## Background
Shopping centres scrub their hard floors daily, more and more while customers are about, and can't find enough drivers for the work. A specialist maker of cleaning machines, who sells through dealers, wants an autonomous floor scrubbing robot. It wets, scrubs and dries the floor by itself. Cleaning staff fill, empty and charge it, and dealers service it on site.

## Goals
- Scrub in the 750 mm class, and travel at 1 m/s or more.
- Work 4 hours on one charge. Ordinary work on a level floor is reckoned at 1,300 W.
- Hold at least 75 litres of clean water and 60 litres of dirty water.
- Take its water up again, on straight runs and in turns.
- Stop before it touches a person in its path, whether standing or lying (200 mm high), and before a stair.
- Let cleaners change brushes and squeegee blades without tools, and push a dead machine aside.

## Constraints
- Volume: 300 a year.
- Size: at most 1.7 m long, 1.2 m wide and 1.5 m high, for goods lifts, doors and a clear view over it.
- Mass: at most 600 kg with all tanks full.
- It turns round in a 2 m aisle, and crosses 5 degree ramps fully loaded.
- Supply: 24 V, with 2,400 W for all loads together at their ratings.
- Protective functions reach performance level d of ISO 13849-1.
- Floors are wet, with detergent, grit and spray.
- The maker builds cleaning machines in small series. Its moulds for large plastic parts have no moving cores, and can't be loaded with metal inserts. Its edge-rounding drum takes no long pieces, which then need hand work.

# The design

### What the floor asks of the machine
I reckon with 340 kg empty and both tanks brim full: 340 + 110 + 79 = 529 kg. On three wheels that is about 1,700 N each. The worst cases are a 5 degree ramp, a wheel slipping sideways on a dry floor (0.8 x 1,700 = 1,360 N), and a person leaning on the machine with 500 N.

### Brushes and two tanks in 1.7 m
The length limit settles the layout. One 750 mm disc would be 378 mm longer than two discs of 372 mm side by side, and would take the machine from 1.45 m to 1.83 m. So two counter-rotating brushes sit between the axles, 376 mm apart.

Two tanks side by side or one behind the other would fit the same room, but up to 68 kg would move by some 0.3 m as water changes tanks. Instead the dirty tank stands in a well in the middle of the clean one, and the blower stands on top, within the height limit.

The battery stands between the axles. Lead-acid at 35 Wh/kg would need 165 kg for 5.76 kWh, and bring the full machine to about 636 kg. Lithium iron phosphate does it in 58 kg.

### One wheel that drives and steers
Three wheels stand on any floor without springs. Two driven rear wheels and a front castor would turn in the same space, but need a second 20 kg drive, and the castor swings round whenever the machine reverses. I choose one driven, steered front wheel, 250 x 80 mm, and two plain rear wheels on a 600 mm track.

**Traction.** On the ramp the wheel must push 529 x 9.81 x 0.087 = 452 N, plus about 104 N of rolling drag. That is 556 N x 0.125 m = 70 N m. The unit gives 65 N m continuously and 120 N m at peak; how long it bears 70 has to be asked of its maker.

**Steering.** Turning the wheel on the spot takes about 1,700 x 0.8 x 0.02 m = 27 N m. The servo, through its 50:1 reducer and a 57:19 chain, gives 45 N m. Range is 90 degrees each way, with steel stops 5 degrees beyond.

**Structure.** Side slip puts 1,360 x 411 / 57 = 9.8 kN on the lower of two 30207 taper bearings, well within their static rating of some 55 kN. The hollow C45 kingpin, 35 mm with a 20 mm bore, sees 1,360 x 345 / 3,760 = 125 MPa. The fork is one bent 10 mm S355 plate with a single cheek, so that the wheel unit goes in from the side. Its 120 mm neck sees about 490 N m / 2,000 mm³ = 245 MPa against a yield of 355 MPa. The rear stub axles, 25 mm in C45, see 252 N m / 1,534 mm³ = 164 MPa. Fatigue at the shoulders and the fork's bend is still to be worked out.

### A deck that rides on its own weight
A spring or a controlled actuator could press the brushes down, but the load would then change with wear or need a sensor. The deck's own weight, estimated at 45 kg, does it evenly. Each brush needs about 221 N x 0.4 x 0.142 m = 12.5 N m, and its gearmotor gives 18 N m.

Parallel links of 260 mm keep the deck level. The upper pair runs in bronze bushes, and the lower pair are turnbuckles that set the pitch. A 1,000 N actuator lifts the 441 N through a pin in 60 mm slots. Lowered, the pin hangs free: 30 mm serves brush wear, and 15 mm each way the floor. Acetal glides on the frame stand 1 mm from the deck's fins and take knocks from the side.

### Taking the water back
The squeegee is 950 mm wide, 100 mm more than the brushes on each side. It swings 25 degrees each way on an upright pin, centred by two springs, so that it trails through bends. Two castors carry it, and a second actuator lifts it.

A 500 W blower draws on the dirty tank. A relief valve opens at 9 kPa and holds about 10. On the tank's broad wall that is up to 0.48 x 0.61 m x 10 kPa = 2.9 kN, so the walls are fluted and a groove crosses the top. A float ball shuts the intake when the tank is full.

### Plastics and steel at 300 a year
- **Tanks and bumper** are rotomoulded HDPE, with walls of 8, 9 and 6 mm. Without moving cores, every upright face needs draft from its parting line. Threads are closed brass inserts, pressed hot into blind bosses, so no screw pierces a wall. The frame's holes for their screws have 3 mm of play each way for shrinkage.
- **Skins** are 4 mm ABS, vacuum formed over one-sided tools and trimmed.
- **The frame** is welded S355: two 50 x 40 x 4 mm rails and a tower of 30 x 30 x 3 mm tube. Even 529 kg spread between the axles gives 253 N m / 8,764 mm³ = 29 MPa in a rail. The leaning person, taken by two posts alone, gives 250 x 680 / 2,657 = 64 MPa.
- **Plates and brackets** are laser cut and bent, which needs no press tools.
- **Steel parts** in the wet are stainless or coated.

Motors, actuators, battery, sensors, wheels and hoses are bought.

### Stopping for people and stairs
A safety scanner looks out of a slot about 265 mm up. Its field is 800 mm deep at full speed. With 0.15 s of reaction and 2.5 m/s² of braking, the stop takes 165 + 242 = 407 mm. With full tanks that asks about 150 N m of the spring-applied brake, still to be confirmed. I estimate 600 mm on a wet floor. Drop sensors watch the floor about 700 mm ahead of the drive wheel. A pressure-sensing edge guards creeping.

A two-channel controller reads all of these. Two relays, wired through two stop buttons, cut the drivers, open the contactor and close the brake.

### Power and moving cables
All loads but the two lifts draw about 2,400 / 24 = 100 A at their ratings. The large motors take most of it, through a 150 A fuse. The traction and brush drivers stand on a shelf over the battery, and controls on a panel in the dry nose. The drive wheel's cable rises through the kingpin, so steering only twists it. Deck and squeegee leads hang in slack loops. The suction hose is a stretch hose.

### Building and servicing it
The frame is welded and coated first. Then come wheels and steering, deck, squeegee mount, tanks and plumbing, electrics, skins, and last squeegee and brushes. The battery slides out sideways behind a side panel. The hood opens 95 degrees on gas springs over the tanks and blower. Reaching the control board means taking off the cap and the nose, which I accept for a smooth front.

### Check against the brief
- **750 mm class:** 748 mm over new brushes. The 4 mm between them relies on bending bristles; to be tested.
- **Speed:** met, 1.1 m/s.
- **4 hours:** met when new and fully drained, 5,760 / 1,300 = 4.4 h. A tenth of ageing or reserve uses up the margin, and at the usual end of life, 80%, it is missed with 3.5 h. The battery must grow to 5,200 / 0.8 = 6,500 Wh, some 8 kg more.
- **Water:** met by estimate, 110 litres clean to the brim and 68 dirty at the full switch. The dirty tank can fill before the clean one is empty.
- **Water pick-up:** straight runs to be tested. Missed in the tightest turns, which would leave a wet arc for the next lane. So before these the controller must shut off the water, stop and lift the brushes, and run straight until the squeegee has dried the last of it; some floor at the lane ends stays unscrubbed, which the buyer has yet to be asked about.
- **Standing person, stairs:** to be tested, above all on wet floors. Missed down a wet 5 degree ramp, where 1.39 - 0.85 = 0.54 m/s² of braking takes 165 + 1,120 = 1,285 mm: the safety controller must sense ramps and hold a lower speed there, still to be worked out. The 1.39 follows from my estimate of 600 mm and must be measured first, since below 0.85 no speed is low enough.
- **Lying person:** missed as a rated function. The scanner passes over a 200 mm body, and only a depth camera, which isn't safety-rated, sees it. Without its all-clear the machine only creeps. The scanner's plane must come down below 200 mm, and slot, bumper, edge and drop sensors with it, over lower anti-tip castors; how low it can go before ramps set it off has to be worked out.
- **Tool-free changes:** magnets hold the brushes, knobs the squeegee and thumb screws the blades. Drawing a brush out under the rubber skirt is to be tested.
- **Dead machine:** met on a level floor, where a hand lever frees the brake. A deck that stays down adds about 441 x 0.4 = 176 N to the 104 N of push. Missed on a 5 degree ramp: the freed machine would roll away with 452 - 104 = 348 N, so the lever under the bumper must give way to a handle where one pushes, which frees the brake only while held. How its pull reaches a wheel that steers 90 degrees each way has to be worked out.
- **Size:** met, 1.45 x 1.01 x 1.31 m, and 1.52 m long with the squeegee swung.
- **Mass:** met by estimate, 529 kg.
- **2 m aisle:** met. The front sweeps 1.07 m and the tail at most 0.59 m from the rear axle's middle, 1.66 m in all, or 1.91 m with the turning field.
- **Ramp:** torque met at peak only. It needs a friction of about 0.4, so wet ramps are to be tested; a slipping wheel needs a tread with more grip.
- **24 V, 2,400 W:** not shown yet. The listed ratings make 2,390 W without the coils of brake and contactor, which must be added, and the brush driver's limit lowered by any excess. The two lifts would add 2 x 2 A x 24 V = 96 W, so the controller moves them only while the brush motors, 2 x 450 W, are off: 2,400 - 900 + 96 = 1,596 W.
- **Level d:** to be worked out from failure rates and test coverage, then tested. The drop sensors, with one contact each, need a second channel or a self-test; the camera lies outside it.
- **Wet, gritty floors:** to be tested. The sealing of drive and brush motors isn't specified yet, and must be.
- **Volume and tooling:** met but for the two corner buffers: their level insert pockets lock the solution tank in its mould, so they need another fixing. Long steel strips and plates have their edges broken by hand.

The model that follows doesn't have the lower scanner, the brake handle, the sensing of ramps, the larger battery, the buffers' new fixing, the drop sensors' second channel or self-test, or the motors' specified sealing yet. All seven must be settled before it is released.

design.py (build123d, millimetres) builds the pieces and their assembly, and ends with product, the parts list, where each made piece names the folder of its shop programs. Its other words: bodies: what moves as one, the first standing still; joins: how the copies of a body hold; joints: a tree, each at 0 in the pose drawn; stops: copies that meet at the end of a range; loops: pins that close a linkage; couples: gears, screws, belts and cables; rolls: how it runs on the floor; springs: their two ends; order: each copy with the way it comes from, and how far; show: about six seconds of the product at work; along: threaded on before the wire is fixed; carries: the load of its use; yearly: how many are made in a year; spec: the ratings, loads, sizes and flows of such a product; drives: what moves each axis; harnesses: wires and cables with their ends, holds and runs, cut to length. Part 1 of 6:

FILE: design.py
"""Driverless floor scrubber-dryer of the 750 mm class. The front faces -y."""
import functools
import math
from itertools import accumulate

from build123d import *


# ---- Skin. A row is a cut through the right half: height, length of the blend to the next rows, corners (x, y) from front to back. A corner with a third number has a height of its own.
SHELL, BUMPER_WALL, TANK_WALL, RECOVERY_WALL = 4, 6, 8, 9  # formed ABS and rotomoulded polyethylene
NOSE_BLENDS = (60, 12, 12, 60, 30, 14, 14, 70, 30)  # middle, scoop floor, scoop rim, crown, panel corner, chamfer foot, chamfer crest, flank, back
NOSE_ROWS = [
    (265, 0, (0, -679), (60, -678), (84, -676), (190, -662), (282, -630), (308, -590), (320, -535), (339, -370), (360, 100)),
    (420, 8, (0, -679), (60, -678), (84, -676), (190, -662), (280, -630), (305, -590), (317, -535), (335, -370), (356, 100)),
    (446, 20, (0, -661), (60, -659), (84, -657), (176, -642), (260, -618), (278, -585), (319, -512), (334, -370), (355, 100)),
    (472, 8, (0, -643), (60, -641), (84, -638), (162, -623), (241, -605), (252, -565), (320, -495), (333, -370), (354, 100)),
    (510, 20, (0, -642), (60, -640), (84, -637), (162, -621), (240, -604), (259, -522), (320, -478), (331, -368), (352, 100)),
    (575, 40, (0, -640), (60, -638), (84, -635), (161, -619), (238, -603), (262, -500), (317, -468), (328, -365), (349, 100)),
    (760, 70, (0, -628), (60, -626), (84, -623), (161, -607), (233, -592), (256, -488), (305, -452), (319, -355), (338, 100)),
    (900, 60, (0, -594), (60, -592), (84, -589), (152, -576), (218, -555), (246, -464), (290, -426), (303, -330), (319, 100)),
    (970, 25, (0, -571), (58, -570), (78, -567), (144, -552), (205, -528), (237, -438), (278, -394), (293, -293), (306, 100)),
    (1015, 20, (0, -538, 1010), (58, -538, 1010), (74, -550, 1010), (134, -534, 1025), (195, -504, 1025), (231, -406, 1025), (261, -358, 1025), (282, -263, 1025), (295, 100, 1025)),
    # The brow: its root, the foot and the crest of its rounded lip, and the forehead. It dips round the window, and runs out along the flanks
    (1084, 8, (0, -511, 1052), (56, -511, 1052), (74, -521, 1058), (124, -511), (186, -479), (222, -376), (236, -332), (264, -245), (280, 100)),
    (1103, 9, (0, -555, 1100), (56, -555, 1100), (84, -548, 1094), (130, -533), (196, -492), (235, -376), (241, -331), (258, -242), (274, 100)),
    (1126, 10, (0, -561, 1122), (58, -559, 1122), (86, -553, 1118), (136, -535), (199, -492), (235, -375), (240, -330), (250, -238), (266, 100)),
    (1158, 20, (0, -552), (60, -549), (84, -544), (137, -525), (193, -482), (223, -372), (228, -328), (237, -234), (254, 100)),
    (1190, 0, (0, -540), (60, -537), (82, -532), (134, -513), (185, -470), (211, -370), (216, -326), (223, -230), (239, 100)),
]
NOSE_FOOT, CAP_SEAM, CAP_GAP, CAP_DECK, HEIGHT = 280, 1175, 3, 1226, 1305
CAP_BLENDS = (60, 60, 60, 30, 60, 40, 30, 25, 60)
CAP_ROWS = [
    (1167, 0, (0, -546), (70, -542), (136, -519), (189, -476), (217, -371), (231, -233), (238, -110), (249, 56), (0, 56)),
    (1204, 12, (0, -535), (68, -531), (131, -508), (181, -466), (206, -368), (215, -233), (218, -110), (233, 54, 1190), (0, 54, 1190)),
    (CAP_DECK, 14, (0, -525), (66, -521), (126, -499), (174, -458), (197, -366), (201, -240), (192, -125), (178, 40), (0, 40)),
    (1242, 10, (0, -513), (63, -509), (120, -489), (165, -449), (189, -364), (192, -250, 1238), (174, -160, CAP_DECK + 2), (135, -105, CAP_DECK), (0, -105, CAP_DECK)),
    (1264, 20, (0, -494), (58, -491), (111, -473), (152, -437), (176, -360), (180, -262), (164, -195, 1262), (134, -170, 1263), (0, -170, 1263)),
    (1283, 20, (0, -475), (52, -472), (99, -456), (135, -424), (156, -356), (160, -280, 1285), (148, -234, 1289), (124, -220, 1292), (0, -220, 1292)),
    (1297, 20, (0, -452), (45, -450), (85, -437), (114, -409), (130, -353), (132, -294, 1299), (123, -260, 1300), (104, -246, 1302), (0, -246, 1302)),
    (HEIGHT, 20, (0, -425), (36, -424), (67, -415), (89, -393), (98, -350), (96, -310), (88, -284), (74, -272), (0, -272)),
    (HEIGHT, 0, (0, -395), (24, -394), (45, -388), (60, -374), (66, -348), (64, -324), (58, -308), (46, -300), (0, -300)),
]
HOOD_BLENDS = (60, 24, 120, 150, 120, 60, 30, 60)
HOOD_ROWS = [
    (700, 0, (0, -450), (330, -450), (332, -250), (333, 60), (330, 440), (296, 595), (190, 651), (0, 651)),
    (910, 90, (0, -440), (312, -440), (318, -250), (325, 60), (315, 435), (282, 588), (190, 644), (0, 644)),
    (1060, 40, (0, -433), (275, -433), (284, -250), (298, 60), (288, 420), (256, 570), (185, 639), (0, 639)),
    (1150, 45, (0, -428), (244, -428), (252, -250), (270, 60), (254, 370), (222, 510), (160, 580), (0, 580)),
    (1212, 30, (0, -424), (211, -424), (220, -250), (236, 60), (204, 320), (176, 435), (125, 495), (0, 495)),
    (1234, 25, (0, -420), (160, -420), (170, -250), (182, 60), (150, 260), (128, 350), (90, 395), (0, 395)),
    (1234, 0, (0, -390), (100, -390), (105, -250), (110, 60), (90, 220), (76, 290), (54, 320), (0, 320)),
]
HOOD_FOOT, HOOD_SKIRT, HOOD_STEP, HOOD_STEP_R, HOOD_NOTCH_R = 1007, 716, 71, 85, 5
HOOD_FRONT = [(-384, HOOD_SKIRT), (-368, 860), (-300, 985), (-150, 1066), (30, 1118)]  # its front edge from the side, on two arcs
NOSE_BACK = [(-380, 714), (-358, 856), (-290, 972), (-142, 1052), (46, 1106)]  # the nose's edge, lapped under the hood
TANK_FOOT, TANK_WAIST, TANK_TOP, TANK_FALL = 218, 345, 1002, 2
TANK_BLENDS = (60, 60, 34, 16, 16, 90, 60, 30, 60)  # the fourth and fifth corner are foot and crest of the swelling round the wheel arch
TANK_ROWS = [
    (190, 0, (0, 65), (230, 65), (340, 65), (341, 182), (354, 224), (352, 520), (318, 596), (190, 630), (0, 630)),
    (TANK_WAIST - 66, 20, (0, 63), (230, 63), (345, 63), (345, 200), (357, 242), (355, 524), (326, 622), (190, 668), (0, 668)),
    (TANK_WAIST, 15, (0, 62), (230, 62), (346, 62), (346, 246), (358, 292), (356, 500), (330, 628), (190, 674), (0, 674)),
    (TANK_WAIST + 45, 18, (0, 63), (230, 63), (345, 63), (345, 280), (347, 328), (347, 490), (326, 622), (190, 668), (0, 668)),
    (440, 40, (0, 65), (230, 65), (342, 65), (341, 280), (341, 328), (340, 465), (306, 604), (190, 660), (0, 660)),
    (740, 90, (0, 70), (230, 70), (333, 70), (330, 280), (329, 328), (327, 440), (294, 594), (190, 650), (0, 650)),
    (930, 50, (0, 73), (225, 73), (321, 74), (316, 280), (314, 328), (310, 435), (279, 586), (190, 643), (0, 643)),
    (TANK_TOP + 18, 0, (0, 75), (213, 75), (303, 136), (300, 280), (298, 328), (294, 426), (264, 576), (188, 640), (0, 640)),
]
BUMPER_FOOT, BUMPER_TOP, BUMPER_WAIST, BUMPER_BACK = 150, 244, 196, -345
BUMPER_EDGE = [(342, BUMPER_BACK, 34), (328, -646, 130), (0, -700, 1300), (-328, -646, 130), (-342, BUMPER_BACK, 34)]  # its outline at the waist: x, y, radius
BUMPER_DRAFTS, BUMPER_RADII = (12, 10), (16, 24)  # below and above the waist
BUMPER_NOTCH = (110, 170, 14)  # under the scanner: width at its floor and rim, depth
# Dishes in nose and cap: middle of the floor (x, y, z), turn outward and upward; then width, height, corner radius and slope of the rim.
MAIN_DISH = (0, -625, 693, 0, 4), (34, 34, 17, 20)
BAND_DISHES = [((s * 196, -653, 378, s * 15, 0), (58, 28, 13, 17)) for s in (-1, 1)]
LOW_DISH = (0, -676, 348, 0, 0), (28, 28, 14, 20)
SONAR_DISHES = [MAIN_DISH, LOW_DISH, *BAND_DISHES]
LENS_DISH = (0, -583, 925, 0, 18), (26, 26, 13, 17)
KEY_DISH = (-83, -632, 570, -9, 3), (40, 40, 20, 17)
LAMP_DISH = (-14, -638, 538, -1, 2), (62, 22, 10, 17)
STOP_DISH = (-250.3, -518, 722, -77, 2.5), (32, 32, 16, 10)  # the knob stands on the right flank alone
GRILLE_W, GRILLE_H = 115, 88
GRILLE_DISHES = [((s * 149, -614, 682, s * 11.7, 3.7), (GRILLE_W + 4, GRILLE_H + 4, 0, 10)) for s in (-1, 1)]  # flat seats, barely sunk
WINDOW_DISH = (0, -534, 1079, 0, -42), (104, 42, 9, 18)
SCREEN_DISH = (0, -168, 1259, 180, 60), (186, 108, 8, 20)
WINDOW_W, WINDOW_H, WINDOW_R, WINDOW_T, BOND_LINE = 92, 20, 6, 2, 0.15
LAMP_PITCH, GRILLE_PITCH, GRILLE_HOLE, GRILLE_COUNT, GRILLE_T = 38, 3.5, 1.5, (32, 24), 1
SONAR_D, LENS_D, LAMP_D, BUTTON_D = 18, 16, 12, 22  # the buttons fit the 22 mm holes of IEC 60947-5-1
SOUND_D, SPEAKER_PITCH, SPEAKER_FLANGE, STUD_HOLE = 48, 18 * GRILLE_PITCH, 3, 5
SCREEN_SCREWS, SCREEN_PORT = (150, 70), 30
NOSE_ARMS = [(392, 84, 1.4, 78.3), (800, 82, 7.6, 52.4)]  # each stands square to the nose's flank: height of its foot, turn outward and upward, length
NOSE_FRONT_SCREW, NOSE_DISH, MOUNT_L, MOUNT_THREAD = (130, -600, 802), (22, 22, 11, 30), 15, 6  # the front screws lie in formed dishes
DOOR_W, DOOR_H, DOOR_DEPTH, DOOR_AT, DOOR_LEAN, HANGER_SHEET = 432, 382, 24, (314, -157, 519), 2, 2
GRIP_W, GRIP_H, GRIP_DROP, GRIP_TILT = 160, 100, 125, 7
SILL_X, SILL_DEPTH, SILL_ROLL, SILL_TOP, SILL_BACK = 320, 27, 12, 325, 178  # its top and back edges run flush into side panel and tank
SILL_CREST, SILL_CROWN, SILL_TUCK = 258, 700, (-330, 11, 300)  # height and radius of its crown; toward the nose it turns in: from where, how far, radius
SILL_EDGE = [(-379, 350, 18), (-379, 248, 16), (-341, 248, 8), (-338, 204, 30), (-292, 114, 16), (-240, 200, 50), (110, 200, 400), (210, 219, 18), (210, 350, 18)]
SILL_STUDS, WASHER_T = [(-240, SILL_CREST), (40, SILL_CREST)], 1.6
ARCH_R, TANK_NOTCH, TUNNEL_W = 145, 182, 520
TANK_PLUG, CORNER_BUFFER = (316, 190, 940), (334.8, 598.4, 324, 107, -2.5)

# ---- Frame
RAIL, POST = (40, 50, 4, 7), (30, 30, 3, 5)  # width, height, wall, corner radius
RAIL_X, RAIL_FOOT, RAIL_TOP, RAIL_FRONT, RAIL_BACK, CROSS_YS = 220, 270, 320, -550, 605, (130, 365)
RAIL_IN, RAIL_OUT = RAIL_X - RAIL[0] / 2, RAIL_X + RAIL[0] / 2
POST_IN, POST_OUT = RAIL_X - POST[0] / 2, RAIL_X + POST[0] / 2
FLOOR_T, TRAY_T, TRAY_W, TRAY_H, TRAY_Y = 5, 6, 244, 56, -215
FLOOR_Z = RAIL_TOP + FLOOR_T
BRIDGE_T, BRIDGE_R, BRIDGE_W, BRIDGE_TOP = 6, 8, 160, 375
FRONT_POST_Y, REAR_POST_Y, TOWER_TOP, LIFT_BAR_Z = -395, 10, 1000, 485
SHELF_Y, SHELF_W, SHELF_Z, LEDGE_T, PANEL_T = -217, 324, 700, 8, 3
SHELF_SCREWS, DOOR_SCREWS = [(196, -350), (196, -85)], [(236, DOOR_AT[1] - 110), (236, DOOR_AT[1] + 110)]
PANEL_Y, PANEL_ZS = FRONT_POST_Y - POST[1] / 2, (610, 930)
CAP_POST_X, STRUT_D, STUD_PLATE = 50, 16, (23, 1.5)
CROWN_POST_TOP = HEIGHT - SHELL - BOND_LINE - STUD_PLATE[1]
OUTRIGGER_YS, OUTRIGGER_Z, SILL_BAR_X = (-340, 100), 293, 326
LEG_Y, LEG, CARRIER_T = -520, (40, 15), 6
CARRIER_INSET, EDGE_OUT, EDGE_WALL, EDGE_LIP, EDGE_TOP, EDGE_END, EDGE_RADII = 14, 24, 2.5, 10, 204, -384, (48, 14)
EDGE_SCREWS, EDGE_SQUEEZE = [(73, -659), (218, -643), (311, -544), (318, -398)], 0.5
BUMPER_SCREWS, BUMPER_BAY = [(291, -394), (120, -632)], [(-245, BUMPER_BACK, 34), (-245, -586, 75)]
ANTI_TIP_AT, ANTI_TIP, CASTOR_PLATE_T, CASTOR_SCREWS = (262, -494), (80, 54, 116), 5, (60, 80)  # castor: the wheel's diameter and width, and its height
RIVET_NUT_D, RIVET_NUT_L = 7, 12
HOOK_Y, HOOK_W, HOOK_STEP, KEEPER_T, KEEPER_Z = 150, 25, 25, 4, 309

# ---- Wheels and steering but for the rear wheel
WHEEL_D, WHEEL_W, TRACK, AXLE_Y, STEER_Y = 250, 80, 600, 360, -420
AXLE_Z = WHEEL_D / 2
HANGER_T, BEAM_FOOT, BEAM_TOP = 12, 150, 200
HUB_X, HUB_L, WHEEL_BEARING = 264, 52, (25, 52, 15)
STUB_X, WHEEL_SPACER = RAIL_OUT + HANGER_T, (32, 26, HUB_L - 2 * WHEEL_BEARING[2])
FORK_T, FORK_R, FORK_X, FORK_TOP, FORK_PCD, DRIVE_PCD, DRIVE_D = 10, 20, 60, 296, 68, 136, 110
KING_FLANGE, KING_SEAL_D, KING_BORE, KING_TOP = 306, 45, 20, 462
KING_BEARING, KING_BEARING_ZS = (35, 72, 18.25), (345, 402)  # 30207
KING_NUT_Z, CUP_SEAT = KING_BEARING_ZS[1] + KING_BEARING[2], KING_BEARING[1] - 0.04  # a P7 seat
HOUSING_D, HOUSING_FOOT, HOUSING_TOP, HOUSING_FLANGE_D, HOUSING_FLANGE_T, HOUSING_PCD, HOUSING_BORE = 90, 335, 420, 130, 12, 110, 64
ENCODER_Z, ENCODER_LEG, ENCODER_HUB, COLLAR_Z = 434, -85, (38, 30.03, 27), 22
CHAIN_PITCH, CHAIN_ROLLER, CHAIN_LINKS, SPROCKET_TEETH, PINION_TEETH, SPROCKET_T = 9.525, 6.35, 70, 57, 19, 5  # ISO 606 06B
SERVO_X, SERVO_SCREWS, SERVO_SHAFT, SERVO_H, LEAD_Y = 140.6, 66, 16, 185, 52
CHAIN_GUARD_Z, CHAIN_GUARD_T, CHAIN_GUARD_Y, GUARD_POST = 298, 1.5, 93, (185, 55)
STEER_RANGE, OVERTRAVEL, STOP_ARM_T, STOP_ARM_L, STOP_X = 90, 5, 10, 68, 16  # the stops lie so far past the controller's range, their faces so far beside the kingpin's axis
STOP_ARM_Z = KING_FLANGE + SPROCKET_T
KEY_DEPTH = {5: 3, 6: 3.5}

# ---- Brush deck
BRUSH_X, BRUSH_Y, BRUSH_D, BRUSH_TOP, BRUSH_SHAFT, BRUSH_RING = 188, -30, 372, 60, 20, (112, 2)
DECK_W, DECK_L, DECK_R, DECK_T, DECK_TOP = 790, 410, 125, 5, 96
DECK_UNDER = DECK_TOP - DECK_T
EDGE_BREAK = 0.3  # on long cut pieces
RIM_T, RIM_H, SKIRT_T, BAND_T, BAND_H, SKIRT_SCREW_Z = 5, 34, 4, 1.5, 26, 82
RIM_FOOT, SKIRT_GAP, SKIRT_SPACER_D, SKIRT_OUTLET = 45, 5, 9, (160, 20)  # the skirt slides in the gap between rim and band
SKIRT_XS, SKIRT_Y, STRIP_HOLE = (40, 235), 50, 6
GUARD_T, GUARD_L, GUARD_FOOT, GUARD_TOP = 3, 220, 40, 132
GEARBOX_PCD, MOTOR_OFFSET, MOTOR_TOP, NOZZLE_Y, NOZZLE_H = 80, 60, 230, 75, 26
HUB_FOOT, HUB_TOP, HUB_SPIGOT, HUB_PCD, MAGNET_HOLE = 46, 81, 60, 86, 12.1
PIVOT_D, PIVOT_L, LINK_T, LINK_W, BUSH_D, BUSH_FLANGE, ROD_END_W = 12, 10, 8, 30, 16, 1.5, 20
BUSH_PLAY = (PIVOT_L - LINK_T - BUSH_FLANGE) / 2
DECK_LINK, DECK_SLOPE, DECK_PIVOT_ZS, DECK_LINK_X, UPRIGHT_T, UPRIGHT_TAB = 260, 11, (210, 295), 255, 10, 60
DECK_DROP = DECK_LINK * math.sin(math.radians(DECK_SLOPE))
DECK_PIVOT_Y = BRUSH_Y - DECK_LINK * math.cos(math.radians(DECK_SLOPE))
PIN_D, PIN_PLAY, EYE_W, LUG_T, LUG_X = 10, 0.6, 20, 8, 10.5
RAM_SHUT, RAM_STROKE = 205, 100  # from eye to eye
DECK_RAM = ((BRUSH_Y, 440), (BRUSH_Y, 180))  # the actuator's two eyes
DECK_FLOAT, BRUSH_WEAR = 15, 30  # the deck follows the floor by so much each way, and sinks by so much as the bristles bend and wear
DECK_STOP_Y, DECK_STOP_FOOT, GLIDE_Z, GLIDE_D, GLIDE_T, FIN_Y, FIN_TOP, FIN_PLAY = 61, 165, 186, 36, 8, 65, 235, 1

SWING_Y, SWING_D, SWING, YOKE_X, YOKE_BAR, CHEEK_T = 420, 16, 25, 40, 45, 10
YOKE_OUT = YOKE_X + CHEEK_T
YOKE_FOOT = (BEAM_FOOT + BEAM_TOP - YOKE_BAR) / 2
TRAIL_LINK, TRAIL_SLOPE, TRAIL_PIVOT_Y, TRAIL_PIVOT_ZS = 150, 13.5, 470, (150, 210)
TRAIL_DROP = TRAIL_LINK * math.sin(math.radians(TRAIL_SLOPE))
EAR_Y = TRAIL_PIVOT_Y + TRAIL_LINK * math.cos(math.radians(TRAIL_SLOPE))
TRAIL_RAM, TRAIL_FLOAT = ((464, 262), (652, 105)), 11
SPRING_Z, SPRING_D, SPRING_WIRE, ANCHOR_L = 238, 20, 3, 20
SPRING_L = RAIL_OUT - YOKE_OUT - 2 * ANCHOR_L
REAR_ARC, FRONT_ARC = (-155, 880, 32.3), (-372, 1045, 26.5)  # y of the centre, inner radius of the rib, half angle
BLADE_H, FRONT_BLADE_T, REAR_BLADE_T, BLADE_SCREW_Z, BLADE_SCREWS, SPINE_T = 70, 3, 4, 53, 7, 5
SPINE_TOP = BLADE_H + SPINE_T
STUB_Y, SUCTION_D, KNOB_AT, ROLLER_AT, ROLLER_D = 702, 38, (95, 697), (455, 586), 100
BLADE_SET = 4  # at work the blades lean over, and the squeegee sinks by so much onto its castors; they are drawn straight
TRAIL_CASTOR_AT, CASTOR_D, CASTOR_TRAIL, CASTOR_H, CASTOR_STEM = (150, 604), 40, 14, 54, 45
HANDLE_AT, HANDLE_TURN, HANDLE_L, HANDLE_H, HANDLE_D, HANDLE_R = (306, 650), 19, 120, 30, 10, 15
END_SEAL_AT, END_SEAL_T = (867.3, 28.75), 4  # radius and angle on the rear arc

# ---- Water and air
WELL_W, WELL_L, WELL_Y, WELL_GAP = 490, 380, 328, 4  # at its rim
DRAIN_Y, KEEL_Z, KEEL_W, KEEL_SLOPE, KEEL_FALL = 432, 388, 80, 15, 2  # the floor of well and recovery tank is a V whose keel falls to the drain
BAFFLE_X, BAFFLE_W, BAFFLE_DEPTH, BAFFLE_DRAFT, LID_EDGE = -28, 26, 45, 4, 12
SLOT = [(80, 376, 36), (80, 622, 20), (160, 702, 30), (160, 780, 30)]  # its right half at the top: x, y, radius
FLUTE_R, FLUTE_DEPTH, WELL_RIB, END_FLUTES, SIDE_FLUTE = 35, 26, 16, (-135, BAFFLE_X, 105), 75
RELIEF_AT, RELIEF_D = (40, -20), 25
FRONT_FLUTES, FRONT_FLUTE_R, FRONT_FLUTE_Y = (-150, 0, 150), 44, 98
TANK_SCREWS, INSERT_OVER, INSERT_L, INSERT_END = [(160, 200), (160, 440), (116, 572)], 12, 18, 8
CORNER, BOSS_FEET = 0.9, {"Hinge insert": 1.8, "Buffer insert": 1.8, "Hatch insert": 2, "Blower insert": 2}  # powder gathers in corners: their inside radius is smaller by only this share of the wall, and bosses get a foot
FILLER_AT, FILLER_D, HATCH_AT, HATCH_D, HATCH_KNOBS, LID_T, GASKET_T = (-195, 565), 46, (108, WELL_Y), 170, 125, 8, 4
BLOWER_AT, BLOWER_PCD, CAGE_D, INLET_AT = (-122, WELL_Y), 170, 71, (-45, 15)
DRAIN_ELBOW, DRAIN_TURN, DRAIN_RUN, DRAIN_BEND, DRAIN_TOP, HOLDER_Z, HOLDER_T = (34, 90), 10, 194, 100, 960, 880, 4
BLOWER_OUTLET, EXHAUST_AT, EXHAUST_TOP, CUFF_D, CUFF_L = (-30, 58, 112), (-44, 556), 965, 46, 30  # outlet: offset, height, length
HIGH_LEVEL_AT, FULL_Z, LOW_LEVEL_AT, ELBOW = (-180, 200), 915, (-75, 62.3, 366), (45, 70)
PIPE_Y, PIPE_Z, PUMP_X, VALVE_X, PLUMBING_PITCH = 270, 288, 45, 158, 72
OUTLET_X, TAP_Y, STRAINER_Y, STRAINER_PITCH, POD_DRAIN_AT = -160, 625, 530, 62, (304, 520)  # tap and strainer hang under the back, in sight and reach
HOSE_GRIP = 0.94  # a hose's bore, as a share of the barb that it is stretched over
HINGE_X, HINGE_Y, HINGE_Z, HINGE_SCREWS, HOOD_OPEN = 137, 649, 1007, 22, 95
HINGE_LEAF, HINGE_FOOT_YS, HINGE_T, HINGE_PLATE_T = (640.2, 1024, 180, 1.9), (566, 606), 3, 6
ROOF_UNDER, HOOD_GRIP_Y, HOOD_GRIP, HOOD_BUFFER_AT = HOOD_ROWS[-1][0] - SHELL, 143, (110, 28, 12), (80, 35)
LOCK_Y, LOCK_D, LOCK_FLATS, LOCK_L, CAM_REACH, CAM_T = 108, 19, 16, 24, 30, 2.5
ARM_X, ARM_T, ARM_W, ROOF_BAR_Y, ROOF_BAR = 92, 5, 22, 180, (220, 40, 3)  # the hood lies on a steel frame, at its centre of gravity
STAY_EYES, STAY_W, STAY_PIN, STAY_TUBE = ((479, 1185), (sum(HINGE_FOOT_YS) / 2, 1025)), 16, 8, 150  # the gas springs lift the hood from 20 degrees on

# ---- Electrics
BATTERY, BATTERY_SCREWS = (440, 220, 325), [(-60, 36), (60, 36)]
SCANNER_Y, SCANNER_TOP, SCANNER_SCREWS, SCANNER_BOLT = -625, 334, 44, (20, 353)
CAMERA_BACK, CAMERA_SCREWS, CAMERA_BOLT_X = 36, 45, 22
DROP_AT, DROP_SPLAY, DROP_DIP, DROP_RISE = (-560, 290), 9, 27, 27  # the drop sensors look down through the scanning slot, 700 ahead of the drive wheel
TAIL_SONAR, TAIL_DROP = (222, 250), (187, 578, 215)  # under the tail: x and z of a sonar; a drop sensor, 218 behind the axle and ahead of the squeegee
REAR_STOP_AT, REAR_STOP_RISE, REAR_STOP_T, REAR_STOP_R = (-49, 662, 930), 34, 5, 7  # in the tank's slot, beside the hoses; then its bracket's sheet and bend
PORT_AT, PORT_SIZE, CHARGE_CASE = (165, 80), (40, 64, 6), (66, 34, 46)  # the charge port in the left side panel, and the inlet behind it
BOARD, BOARD_AT, BOARD_SCREWS = (180, 120, 1.6), (0, 860), [(x, y) for x in (-84, 0, 84) for y in (-54, 54)]
STANDOFF_D, STANDOFF_L, TIE_H, TIE_SEAT = 4.2, 12, 8, 3.2
BUS = ["CAN_H", "CAN_L", "GND", "WORK"]  # without WORK a driver's power stage is shut off, whatever CAN says
STOP_CHAIN = [[f"STOP_{channel}{n}" for channel in "AB" for n in (k, k + 1)] for k in range(2)]
BOARD_PLUGS = {  # the control board's sockets: the nets that go to each unit, from pin 1 on
    "J1": {"battery": ["AUX", "GND"]},
    "J2": {"deck": ["DECK_A", "DECK_B", "+3V3", "DECK_POT", "GND"], "squeegee": ["TRAIL_A", "TRAIL_B", "+3V3", "TRAIL_POT", "GND"], "pump": ["WORK", "PUMP"],
           "low": ["EMPTY", "GND"], "high": ["FULL", "GND"], "blower": ["BLOWER", "GND"], "stop2": STOP_CHAIN[1], "valve": ["VALVE", "WORK"]},
    "J3": {"key": ["KEY_IN", "KEY_OUT"], "lamp1": ["KEY", "GND"], "lamp2": ["KEY", "LAMP"], **{f"sonar{k}": ["+5V", f"ECHO{k}", "GND"] for k in (1, 2, 3, 4)}},
    "J4": {"coil": ["WORK", "COIL", "MAIN_REST", "GND"], "servo": BUS},
    "J5": {"driver": [*BUS, "KEY"]},
    "J6": {"computer": ["KEY_OUT", "GND", *BUS[:2]]},
    "J7": {"safety": ["KEY", "GND", "STOP_A0", *BUS[:2], "STOP_B0"]},
    "J8": {"stop1": STOP_CHAIN[0]},
}
SAFETY_PLUGS = {  # the same for the safety controller. It feeds every contact with test pulses of its own, and sees a short to 24 V or to another wire
    "front": {"scanner": ["KEY", "GND", "FIELD_A", "FIELD_B", "LEFT", "NOT_LEFT", "RIGHT", "NOT_RIGHT"], "edge": ["TEST_A", "EDGE_A", "TEST_B", "EDGE_B"], "encoder": ["KEY", "ANGLE_A", "GND", "ANGLE_B"],
              **{f"drop{k}": ["KEY", f"TEST_{k}", "GND", f"FLOOR_{k}"] for k in (1, 2)}},
    "tail": {**{f"drop{k}": ["KEY", f"TEST_{k}", "GND", f"FLOOR_{k}"] for k in (3, 4)}, **{f"sonar{k}": ["KEY", f"CLEAR_A{k}", "GND", f"CLEAR_B{k}"] for k in (1, 2)}, "inlet": ["TEST_5", "UNPLUGGED"]},
}
COMPUTER_AT, COMPUTER = (-70, 665), (170, 110, 50)
SAFETY_AT, SAFETY_CASE = (130, 715), (90, 90, 42)
PANEL_PORTS, PORT_D = [(-170, 860), (170, 860)], 40
STUDS, STUD_FOOT, STUD_TOP, RING_T, BAR_W = {"Main fuse": 60, "Contactor": 40, "Breaker block": 120}, 4, 18, 2, 20  # the distance between a unit's two M8 terminals
# Units on the power shelf: middle, then width, depth and height of the case.
SHELF_UNITS = {
    "Main fuse": ((115, -92), (100, 36, 45)),
    "Contactor": ((125, -205), (70, 64, 45)),
    "Breaker block": ((85, -310), (150, 80, 45)),
    "Traction driver": ((-105, -305), (130, 100, 42)),
    "Brush driver": ((-105, -150), (130, 100, 42)),
}


# ---- Shared features
UP = (Align.CENTER, Align.CENTER, Align.MIN)
CUT = Mode.SUBTRACT
SIDES = (-1, 1)
CLEAR = {3: 3.4, 4: 4.5, 5: 5.5, 6: 6.6, 8: 9, 10: 11}
WIDE, WIDE_WASHER = {6: 12, 8: 14}, {6: (22, 6.6, 2), 8: (23, 8.4, 4)}  # a screw into a rotomoulding has 3 of play each way, for the scatter of its shrinkage
FLIP = Rot(0, 180, 0)
X, Y, Z, NX, NY, NZ = [1, 0, 0], [0, 1, 0], [0, 0, 1], [-1, 0, 0], [0, -1, 0], [0, 0, -1]


def side_on(x, y=0, z=0, way=1):
    """A place whose z axis points across the machine, and whose y axis points up."""
    return Plane((x, y, z), (0, way, 0), (way, 0, 0)).location


def facing(x, y, z, out=0, up=0):
    """A place whose z axis looks ahead, turned toward +x by out and raised by up."""
    return Pos(x, y, z) * Rot(0, 0, out) * Rot(90 - up, 0, 0)


def ring(d, count, start=0):
    return [(d / 2 * math.cos(a), d / 2 * math.sin(a)) for a in (math.radians(start + 360 * k / count) for k in range(count))]


def grid(dx, dy, x=0, y=0):
    return sorted({(x + i * dx / 2, y + j * dy / 2) for i in SIDES for j in SIDES})


def both(points):
    return sorted({(s * x, y) for x, y in points for s in SIDES})


def rod(d, z0, z1, points=((0, 0),), mode=Mode.ADD, on=Location()):
    """Round bosses, or holes, from z0 to z1."""
    with Locations(*[on * Pos(x, y, z0) for x, y in points]):
        Cylinder(d / 2, z1 - z0, align=UP, mode=mode)


def holes(d, z0, z1, points=((0, 0),), on=Location()):
    rod(d, z0, z1, points, CUT, on)


def block(w, h, z0, z1, r=0, at=(0, 0), mode=Mode.ADD, on=Location()):
    """A block, or a pocket, w by h with its upright corners rounded."""
    with BuildSketch(Plane(on * Pos(*at, z0))) as plan:
        RectangleRounded(w, h, r) if r else Rectangle(w, h)
    extrude(plan.sketch, z1 - z0, mode=mode)


def outline(corners):
    """A flat shape through corners (x, y) or (x, y, radius)."""
    if sum(a[0] * b[1] - a[1] * b[0] for a, b in zip(corners, [*corners[1:], corners[0]])) < 0:
        corners = corners[::-1]
    with BuildSketch() as shape:
        Polygon(*[c[:2] for c in corners], align=None)
        for x, y, r in (c for c in corners if len(c) > 2):
            fillet(shape.vertices().sort_by_distance((x, y, 0))[0], r)
    return shape.sketch


def mirrored(half):
    return [*half, *((-x, *rest) for x, *rest in half[::-1])]


def turned(profile):
    """Revolves (diameter, z) corners about z."""
    revolve(Plane.XZ * outline([(d / 2, *rest) for d, *rest in profile]), Axis.Z)


def eased(before, corner, after, blend):
    """A corner, and the two points at which its blend begins and ends."""
    toward = lambda other: corner + (other - corner) * min(blend / (other - corner).length, 1 / 3)
    return [toward(before), corner, toward(after)]


def faired(a, b, c, d, t):
    """The point at t on the fair curve that four guide points span."""
    return (a * (1 - t) ** 3 + b * (3 * t**3 - 6 * t * t + 4) + c * (-3 * t**3 + 3 * t * t + 3 * t + 1) + d * t**3) / 6


def skin(rows, blends, wall=0):
    """A smooth solid lofted through rows, with every corner blended. With wall: the room inside it."""
    rings = []
    for z, _, *half in rows:
        corners = [(Vector((*c, z)[:3]), b) for c, b in zip(half, blends)]
        corners += [(Vector(-p.X, p.Y, p.Z), b) for p, b in corners[::-1] if p.X]
        rings.append([q for k, (p, b) in enumerate(corners) for q in eased(corners[k - 1][0], p, corners[(k + 1) % len(corners)][0], b)])
    lines = []
    for line in zip(*rings):
        guide = [line[0], *(q for k in range(1, len(rows) - 1) for q in eased(*line[k - 1:k + 2], rows[k][1])), line[-1]]
        lines.append([guide[0] * 2 - guide[1], *guide, guide[-1] * 2 - guide[-2]])
    spans = [max((line[k + 2] - line[k + 1]).length for line in lines) for k in range(len(lines[0]) - 3)]
    cuts, n = [], len(lines)
    for k, span in enumerate(spans):
        count = max(math.ceil(62 * span / sum(spans)), 2 if 0 < k < len(spans) - 1 else 8)
        cuts += [[faired(*line[k:k + 4], i / count) for line in lines] for i in range(count)]
    cuts = [[faired(*cut[k:k + 4], t) for k in range(n // 2 + 1) for t in ((0, 0.2, 0.5, 0.8) if k % 3 == 1 else (0, 0.5))][:-1] for cut in [*cuts, rings[-1]]]
    marks = list(accumulate((sum((cut[k] - cut[k + 1]).length for cut in cuts) / len(cuts) for k in range(len(cuts[0]) - 1)), initial=0))
    sections = []
    for j, cut in enumerate(cuts):
        below, above = cuts[max(j - 1, 0)], cuts[min(j + 1, len(cuts) - 1)]
        ways = [Vector(1, 0), *(b - a for a, b in zip(cut, cut[2:])), Vector(-1, 0)]
        points = [p - way.cross(b - a).normalized() * wall for p, way, a, b in zip(cut, ways, below, above)]
        if cut is below or cut is above:
            points = [Vector(p.X, p.Y, round(points[0].Z)) for p in points]
        ends = [ways[0] * ((points[1] - points[0]).length / marks[1]), ways[-1] * ((points[-1] - points[-2]).length / (marks[-1] - marks[-2]))]
        sections.append(Wire([Edge.make_spline(points, ends, parameters=marks, scale=False)]))
    right = Shell.make_loft(sections).face()
    lids = [Face(Wire([edge, edge.mirror(Plane.YZ)])) for edge in right.edges() if edge.center().X > 1]
    return Solid(Shell([right, right.mirror(Plane.YZ), *lids]))


def taper(w, h, r, depth, slope):
    """A rounded block on z = 0 that widens upward, its sides at slope to its floor."""
    flare = depth / math.tan(math.radians(slope))
    with BuildPart() as part:
        with BuildSketch(Plane((0, 0, depth), (1, 0, 0), (0, 0, -1))):
            Circle(r + flare) if w == h == 2 * r else RectangleRounded(w + 2 * flare, h + 2 * flare, r + flare) if r else Rectangle(w + 2 * flare, h + 2 * flare)
        extrude(amount=depth, taper=90 - slope)
    return part.part


def dish(place, w, h, r, slope, wall, depth):
    """What a flat-floored dish takes out of a skin; with wall, out of the room behind it."""
    grow = wall * math.tan(math.radians(slope / 2))
    return place * Pos(0, 0, -wall) * taper(w + 2 * grow, h + 2 * grow, r + grow if r else 0, depth, slope)


def tub(w, h, r, depth, draft, edge, grow=0):
    """A drafted block on z = 0 with its lower edges rounded, larger all round by grow."""
    with BuildPart() as part:
        add(Pos(0, 0, -grow) * taper(w + 2 * grow, h + 2 * grow, r + grow, depth + 2 * grow, 90 - draft))
        fillet(part.edges().group_by(Axis.Z)[0], edge + grow)
    return part.part


def deburred(blank, edge):
    """A cut piece that hands meet, with the edges of its outline broken above and below."""
    with BuildPart() as part:
        add(blank)
        if edge:
            chamfer([e for end in (0, -1) for e in part.faces().sort_by(Axis.Z)[end].outer_wire().edges()], edge)
    return part.part


def plate(corners, thickness, *drilled):
    """A flat piece: its outline, and (diameter, places) for each size of hole."""
    with BuildPart() as part:
        extrude(outline(corners), thickness)
        for d, points in drilled:
            holes(d, 0, thickness, points)
    return part.part


def slot(d, start, end, thickness):
    """Cuts a slot through a flat piece, from one centre to the other."""
    with BuildSketch() as plan:
        SlotCenterPoint((Vector(start) + Vector(end)) / 2, end, d)
    extrude(plan.sketch, thickness, mode=CUT)


def oblong(x0, x1, y0, y1, r=4):
    return [(x0, y0, r), (x1, y0, r), (x1, y1, r), (x0, y1, r)]


def box_tube(section, length):
    """A length of hollow section along z."""
    w, h, wall, r = section
    with BuildPart() as part:
        with BuildSketch():
            RectangleRounded(w, h, r)
            RectangleRounded(w - 2 * wall, h - 2 * wall, r - wall, mode=CUT)
        extrude(amount=length)
    return part.part


def sleeve(d, bore, length):
    with BuildPart() as part:
        rod(d, 0, length)
        holes(bore, 0, length)
    return part.part


def sector(r, thickness, start, turn):
    """A flat piece of a ring, from r outward."""
    with BuildSketch() as shape:
        with BuildLine():
            inner = CenterArc((0, 0), r, start, turn)
            outer = CenterArc((0, 0), r + thickness, start, turn)
            Line(inner @ 0, outer @ 0)
            Line(inner @ 1, outer @ 1)
        make_face()
    return shape.sketch


def folded(thickness, radius, flats, angles):
    """The edge of a bent sheet: it starts at the origin along +x, lies above y = 0, and turns left by each angle between the flats."""
    here = Location()
    with BuildSketch() as shape:
        for flat, angle in zip(flats, (*angles, 0)):
            with Locations(here):
                Rectangle(flat, thickness, align=Align.MIN)
            arm, start = (thickness + radius, -90) if angle > 0 else (-radius, 90 + angle)
            centre = here * Pos(flat, arm)
            if angle:
                add(centre * sector(radius, thickness, start, abs(angle)))
            here = centre * Rot(0, 0, angle) * Pos(0, -arm)
    return shape.sketch


def channel(width, height, thickness, radius):
    """The edge of a U, its back on y = 0."""
    outer = thickness + radius
    return Pos(-width / 2, height) * Rot(0, 0, -90) * folded(thickness, radius, (height - outer, width - 2 * outer, height - outer), (90, 90))


def hexagon(flats, z0, z1, mode=Mode.ADD):
    with BuildSketch(Plane.XY.offset(z0)) as plan:
        RegularPolygon(flats / 2, 6, major_radius=False)
    extrude(plan.sketch, z1 - z0, mode=mode)


def keyway(d, width, z0, z1):
    """Sinks a DIN 6885 keyway into the +x side of a shaft."""
    block(width, z1 - z0, d / 2 - KEY_DEPTH[width], d, width / 2 - 0.01, mode=CUT, on=side_on(0, 0, (z0 + z1) / 2))


def perch(at, out, row):
    """A place on a face: its z axis points out of it, and its x axis along the row of pins or along the cable."""
    return Plane(at, row, out).location


def sockets(unit):
    """Gives a bought unit its sockets; their mouths stand SOCKET_H off its case."""
    for kind, mouth in SOCKETS[unit].values():
        w, h, deep = PLUGS[kind]
        if h:
            block(w + 2, h + 2, -deep - 1, 0, on=mouth)
            block(w, h, -2, 0, mode=CUT, on=mouth)
        else:
            rod(w, -deep - 1, 0, on=mouth)
            holes(w - 3, -2, 0, on=mouth)


# Mating faces, by their makers' names: width, height (0 if round) and depth. "lead" is the gland of a unit that comes with its cable.
PLUGS = {
    "SB175": (54.4, 25.4, 22), "SB50": (36.6, 15.9, 16), "XT90": (21.2, 10.2, 10), "XT60": (15.7, 8.4, 8), "Mini-Fit 2x1": (9.8, 5.6, 9), "Micro-Fit 2x1": (4.1, 7.1, 6), "Micro-Fit 2x2": (7.1, 7.1, 6), "Micro-Fit 2x3": (10.1, 7.1, 6), "Micro-Fit 2x4": (13.1, 7.1, 6),
    "Micro-Fit 2x10": (31.1, 7.1, 6), "Micro-Fit 2x12": (37.1, 7.1, 6), "Nano-Fit 2x3": (8.7, 6.7, 6), "Nano-Fit 2x4": (11.2, 6.7, 6),
    "JST XH 2": (7.5, 5.9, 5), "JST XH 3": (10, 5.9, 5), "JST XH 4": (12.5, 5.9, 5), "JST PH 2": (6, 4.7, 5), "Superseal 2": (14.2, 13.2, 12), "USB-A": (12.5, 5.1, 12), "USB-C": (8.4, 2.6, 6.5), "RJ45": (11.9, 9, 13),
    "M8 3": (8, 0, 7), "M8 4": (8, 0, 7), "M12 4": (12, 0, 9), "M12 8": (12, 0, 9), "lead": (14, 0, 8),
}
SOCKET_H = 3


def on_top(unit, **plugs):
    """Sockets in the top of a unit on the power shelf: kind, x, y."""
    return {name: (kind, perch((x, y, SHELF_UNITS[unit][1][2] + SOCKET_H), Z, Y)) for name, (kind, x, y) in plugs.items()}


def at_back(kind, length):
    return {"in": (kind, perch((0, 0, -length - SOCKET_H), NZ, X))}


SOCKETS = {
    "Battery": {"main": ("SB175", perch((0, BATTERY[1] / 2 + SOCKET_H, 265), Y, NX)), "aux": ("Mini-Fit 2x1", perch((48, -BATTERY[1] / 2 - SOCKET_H, 220), NY, X)),
                "charge": ("XT90", perch((BATTERY[0] / 2 + SOCKET_H, 50, 220), X, Z))},
    "Main fuse": {},
    "Charge inlet": {"battery": ("XT90", perch((0, CHARGE_CASE[1] / 2 + SOCKET_H, 20), Y, X)), "charger": ("SB50", perch((0, 0, CHARGE_CASE[2] + SOCKET_H), Z, X)),
                     "pilot": ("Micro-Fit 2x1", perch((CHARGE_CASE[0] / 2 + SOCKET_H, 0, 26), X, Y))},
    "Safety controller": {"front": ("Micro-Fit 2x12", perch((-20, -SAFETY_CASE[1] / 2 - SOCKET_H, 13), NY, X)),
                          **{name: (kind, perch((x, SAFETY_CASE[1] / 2 + SOCKET_H, 32), Y, X)) for name, kind, x in (("board", "Nano-Fit 2x4", -33), ("wheel", "Nano-Fit 2x3", -17), ("tail", "Micro-Fit 2x10", 23))}},
    "Contactor": on_top("Contactor", coil=("Micro-Fit 2x2", 20, -24)),
    "Breaker block": on_top("Breaker block", traction=("XT90", -34, -24), brushes=("XT90", -34, 24), servo=("XT60", 34, -24), blower=("XT60", 12, -24)),
    "Traction driver": on_top("Traction driver", supply=("XT90", 52, 0), motor=("XT90", 52, -32), feedback=("Micro-Fit 2x3", 36, -32), bus=("Micro-Fit 2x4", -52, -20), onward=("JST XH 4", -52, 20)),
    "Brush driver": on_top("Brush driver", supply=("XT90", 52, -32), right=("XT90", 36, 30), left=("XT90", 52, 30), bus=("JST XH 4", -52, -20)),
    "Steering servo": {"supply": ("XT60", perch((-12, 22, SERVO_H + SOCKET_H), Z, X)), "bus": ("JST XH 4", perch((14, 22, SERVO_H + SOCKET_H), Z, X))},
    "Steering encoder": {"in": ("M8 4", perch((0, -40, ENCODER_Z - BRIDGE_TOP + 9), NY, X))},
    "Drive unit": {"in": ("lead", perch((LEAD_Y, 100, FORK_X - 9), Y, X))},
    "Brush motor": {"in": ("lead", perch((MOTOR_OFFSET - 26, 0, MOTOR_TOP + 14), NX, Y))},
    "Actuator": {"in": ("lead", perch((34, 43, -27), NZ, X))},
    "Pump": {"in": ("Superseal 2", perch((0, 28, -75), Y, X))},
    "Solenoid valve": {"in": ("Superseal 2", perch((0, 20, -75), Y, X))},
    "Level switch": {"in": ("M8 3", perch((0, 0, 21), Z, X))},
    "Blower": {"supply": ("XT60", perch((12, -55, 120), NY, X)), "enable": ("JST XH 2", perch((-14, -55, 120), NY, X))},
    "Safety edge": {"in": ("M8 4", perch((305, -420, BUMPER_FOOT - CARRIER_T - 6), NX, Y))},
    "Scanner": {"supply": ("M12 8", perch((39, 0, -25), X, Y)), "data": ("M12 4", perch((-39, 0, -25), NX, Y))},
    "Computer": {
        **{f"usb{k}": ("USB-A", perch((-COMPUTER[0] / 2 - SOCKET_H, 16 * k - 60, 18), NX, Z)) for k in (1, 2, 3)},
        "data": ("RJ45", perch((-40, -COMPUTER[1] / 2 - SOCKET_H, 18), NY, X)),
        "supply": ("Micro-Fit 2x2", perch((54, COMPUTER[1] / 2 + SOCKET_H, 22), Y, X)), "sound": ("JST XH 4", perch((20, COMPUTER[1] / 2 + SOCKET_H, 22), Y, X)),
    },
    "Depth camera": {"in": ("USB-C", perch((-46, 0, 12), NX, Z))},
    "Screen": at_back("USB-C", 6), "Colour camera": at_back("USB-C", 30), "Sonar": at_back("JST XH 3", 28), "Drop sensor": at_back("M8 4", 36), "Lamp": at_back("JST PH 2", 20),
    "Tail sonar": at_back("M8 4", 36), "Rear stop button": at_back("M8 4", 42),
    "Key switch": at_back("Micro-Fit 2x1", 40), "Stop button": at_back("Micro-Fit 2x2", 42), "Speaker": {"in": ("JST XH 2", perch((0, 0, 30 + SOCKET_H), Z, X))},
}


# ---- Standard parts
WELD_NUTS = {8: (14, 6.4), 10: (17, 8.1)}  # DIN 928: width, height


def cap_screw(d, length):
    head, key = {3: (5.5, 2.5), 4: (7, 3), 5: (8.5, 4), 6: (10, 5), 8: (13, 6), 10: (16, 8)}[d]
    with BuildPart() as part:
        rod(d, -length, 0)
        rod(head, 0, d)
        hexagon(key, 0.45 * d, d, CUT)
    return part.part


def button_screw(d, length):
    head, high, key = {4: (7.6, 2.2, 2.5), 5: (9.5, 2.75, 3), 6: (10.5, 3.3, 4)}[d]
    with BuildPart() as part:
        turned([(0, -length), (d, -length), (d, 0), (head, 0), (head, 0.4), (0.7 * head, high, 2), (0, high)])
        hexagon(key, 0.35 * high, high, CUT)
    return part.part


def shoulder_screw(length, threaded, d=PIVOT_D):
    """It stands on the face that its thread goes into."""
    head, high = {8: (13, 5.5), 12: (18, 8)}[d]
    with BuildPart() as part:
        turned([(0, -threaded), (d - 2, -threaded), (d - 2, 0), (d - 0.02, 0), (d - 0.02, length), (head, length), (head, length + high), (0, length + high)])
        hexagon(d / 2, length + 3, length + high, CUT)
    return part.part


def thumb_screw(length):
    with BuildPart() as part:
        turned([(0, -length), (5, -length), (5, 0), (10, 0), (10, 7.5), (20, 7.5), (20, 11.5, 0.8), (0, 11.5)])
        holes(2, 7.5, 11.5, ring(21, 16))
    return part.part


def lock_nut(d):
    flats, body, high = {5: (8, 4.7, 6.2), 10: (16, 8.4, 11.4), 16: (24, 14.8, 19.6), 20: (30, 18, 24)}[d]
    with BuildPart() as part:
        hexagon(flats, 0, body)
        rod(0.9 * flats, body, high)
        holes(d, 0, high)
    return part.part


def plain_pin(d, length):
    with BuildPart() as part:
        rod(d, 0, length)
        chamfer(part.edges().filter_by(GeomType.CIRCLE), 0.4)
    return part.part


def set_screw(d, length):
    with BuildPart() as part:
        turned([(0, -length), (d - 0.9, -length), (d, 0.45 - length), (d, 0), (0, 0)])
        hexagon(d / 2, -d, 0, CUT)
    return part.part


def hex_nut(d):
    flats, high = {3: (5.5, 2.4), 6: (10, 5.2), 8: (13, 6.8), 10: (16, 5), 12: (18, 10.8)}[d]
    with BuildPart() as part:
        hexagon(flats, 0, high)
        holes(d, 0, high)
    return part.part


def weld_nut(d):
    flats, high = WELD_NUTS[d]
    with BuildPart() as part:
        block(flats, flats, -high, 0, 1)
        holes(d, -high, 0)
    return part.part


def hose_clamp(d):
    """A worm-drive band, drawn tight on a hose of that diameter."""
    with BuildPart() as part:
        add(sleeve(d + 1, d - 0.4, 9))
        block(14, 8, 0, 9, 2, (0, d / 2 + 4))
        rod(7, 7, 12, on=side_on(0, d / 2 + 4.5, 4.5))
    return part.part


def key(width, length):
    with BuildPart() as part:
        block(width, length, 0, width, width / 2 - 0.01)
    return part.part

def insert_body(d, proud=0):
    with BuildPart() as part:
        turned([(0, -INSERT_L), (d + INSERT_OVER, -INSERT_L, INSERT_END), (d + INSERT_OVER, proud), (0, proud)])
    return part.part


def blind_insert(d):
    """A closed brass insert, pressed hot into a blind pocket. Its knurl is 0.6 larger than the pocket, and melts into it; it is drawn without"""
    with BuildPart() as part:
        add(insert_body(d))
        holes(d, 2 - INSERT_L, 0)
    return part.part


def bonding_stud(length):
    """An M6 stud on a perforated plate, which is bonded behind a skin with methacrylate."""
    with BuildPart() as part:
        rod(STUD_PLATE[0], -STUD_PLATE[1], 0)
        holes(2.5, -STUD_PLATE[1], 0, ring(STUD_PLATE[0] - 4.4, 6))
        rod(6, 0, length)
    return part.part


def star_knob(stud):
    with BuildPart() as part:
        rod(50, 14, 30)
        holes(20, 14, 30, ring(58, 5))
        rod(20, 0, 14)
        rod(8, -stud, 0)
    return part.part


# ---- Shells and tanks
NOSE_SCREWS = [
    *(facing(s * POST_OUT, FRONT_POST_Y, z, s * out, up) * Pos(0, 0, length + MOUNT_L + SHELL) for z, out, up, length in NOSE_ARMS for s in SIDES),
    *(facing(s * NOSE_FRONT_SCREW[0], *NOSE_FRONT_SCREW[1:]) for s in SIDES),
]
STOP, GRILLES = facing(*STOP_DISH[0]), [facing(*place) for place, _ in GRILLE_DISHES]
GRILLE_STUDS = [place * Pos(x, y) for place in GRILLES for x, y in grid(SPEAKER_PITCH, SPEAKER_PITCH)]
LAMPS = [facing(*LAMP_DISH[0]) * Pos(s * LAMP_PITCH / 2, 0) for s in SIDES]
CROWN_POSTS, CAP_SCREWS = (both([(CAP_POST_X, y)]) for y in (FRONT_POST_Y, REAR_POST_Y))
HINGE_XS = [s * HINGE_X + k * HINGE_SCREWS / 2 for s in SIDES for k in SIDES]
LEAF_FACE = Pos(0, -HINGE_Y, -HINGE_Z) * facing(0, *HINGE_LEAF)
TANK_PLUGS = [facing(s * TANK_PLUG[0], *TANK_PLUG[1:], s * 91.5, 8) for s in SIDES]
CORNER_BUFFERS = [facing(s * CORNER_BUFFER[0], *CORNER_BUFFER[1:3], s * CORNER_BUFFER[3], CORNER_BUFFER[4]) for s in SIDES]
LOW_LEVEL = facing(*LOW_LEVEL_AT, 0, 1.3)
POD_DRAINS = [Pos(x, y, TANK_FOOT) * FLIP for x, y in both([POD_DRAIN_AT])]
KEEL = Pos(0, DRAIN_Y, KEEL_Z) * Rot(-KEEL_FALL, 0, 0)
DRAIN = KEEL * Rot(0, 0, 90 - DRAIN_TURN) * Rot(180, 0, 0)
HATCH_STUDS = [(HATCH_AT[0], HATCH_AT[1] + s * HATCH_KNOBS) for s in SIDES]
EXHAUST_RUN = Vector(EXHAUST_AT) - Vector(BLOWER_AT) - Vector(BLOWER_OUTLET[0], 0)
EXHAUST = facing(BLOWER_OUTLET[0], 0, BLOWER_OUTLET[1], math.degrees(math.atan2(EXHAUST_RUN.X, -EXHAUST_RUN.Y)))  # the blower's outlet points at the exhaust pipe
STAY_X = ARM_X + ARM_T + STAY_W / 2
BLOWER_FEET = [(BLOWER_AT[0] + x, BLOWER_AT[1] + y) for x, y in ring(BLOWER_PCD, 3, 60)]
HINGE_BOLTS = both([(HINGE_X, y) for y in HINGE_FOOT_YS])
INSERTS = {  # the moulding, the thread, and the places
    "Tank insert": ("Solution tank", 8, [Pos(x, y, FLOOR_Z) * FLIP for x, y in both(TANK_SCREWS)]),
    "Buffer insert": ("Solution tank", 8, CORNER_BUFFERS),
    "Hinge insert": ("Solution tank", 6, [Pos(x, y, TANK_TOP) for x, y in HINGE_BOLTS]),
    "Hatch insert": ("Recovery tank", 8, [Pos(x, y, TANK_TOP) for x, y in HATCH_STUDS]),
    "Blower insert": ("Recovery tank", 6, [Pos(x, y, TANK_TOP) for x, y in BLOWER_FEET]),
    "Bumper insert": ("Bumper", 8, [Pos(x, y, BUMPER_FOOT) * FLIP for x, y in both(BUMPER_SCREWS)]),
}


@functools.cache
def nose_body(wall=0):
    with BuildPart() as part:
        add(skin(NOSE_ROWS, NOSE_BLENDS, wall))
        add([
            *(dish(facing(*place), *size, wall, 9) for place, size in (*SONAR_DISHES, LENS_DISH, KEY_DISH, LAMP_DISH)),
            *(dish(facing(*place), *size, wall, 1.5) for place, size in (STOP_DISH, *GRILLE_DISHES)),
            dish(facing(*WINDOW_DISH[0]), *WINDOW_DISH[1], wall, 3.5),
            *(dish(place, *NOSE_DISH, wall, 16) for place in NOSE_SCREWS[4:]),
        ], mode=CUT)
    return part.part


def make_nose():
    with BuildPart() as part:
        add(nose_body())
        with BuildSketch(Plane.YZ):
            with BuildLine():
                ThreePointArc(*NOSE_BACK[:3])
                ThreePointArc(*NOSE_BACK[2:])
                Polyline(NOSE_BACK[-1], (NOSE_BACK[-1][0], CAP_SEAM), (-750, CAP_SEAM), (-750, NOSE_FOOT), (NOSE_BACK[0][0], NOSE_FOOT), NOSE_BACK[0])
            make_face()
        extrude(amount=400, both=True, mode=Mode.INTERSECT)
        add(nose_body(SHELL), mode=CUT)
        block(WINDOW_W, WINDOW_H, -20, 20, WINDOW_R, mode=CUT, on=facing(*WINDOW_DISH[0][:3]))
        add([place * Pos(0, 0, -9) * Solid.make_cylinder(d / 2, 15) for place, d in nose_holes()], mode=CUT)
    return part.part


def nose_holes():
    """Place and diameter of each hole."""
    return [
        *((facing(*place), SONAR_D + 0.5) for place, _ in SONAR_DISHES),
        (facing(*LENS_DISH[0]), LENS_D + 0.5),
        *((place, SOUND_D) for place in GRILLES),
        *((place, STUD_HOLE) for place in GRILLE_STUDS),
        *((place, LAMP_D + 0.5) for place in LAMPS),
        *((place, BUTTON_D + 0.5) for place in (facing(*KEY_DISH[0]), STOP)),
        *((place, CLEAR[6]) for place in NOSE_SCREWS),
    ]


@functools.cache
def cap_body(wall=0):
    with BuildPart() as part:
        add(skin(CAP_ROWS, CAP_BLENDS, wall))
        add(dish(facing(*SCREEN_DISH[0]), *SCREEN_DISH[1], wall, 3.5), mode=CUT)
    return part.part
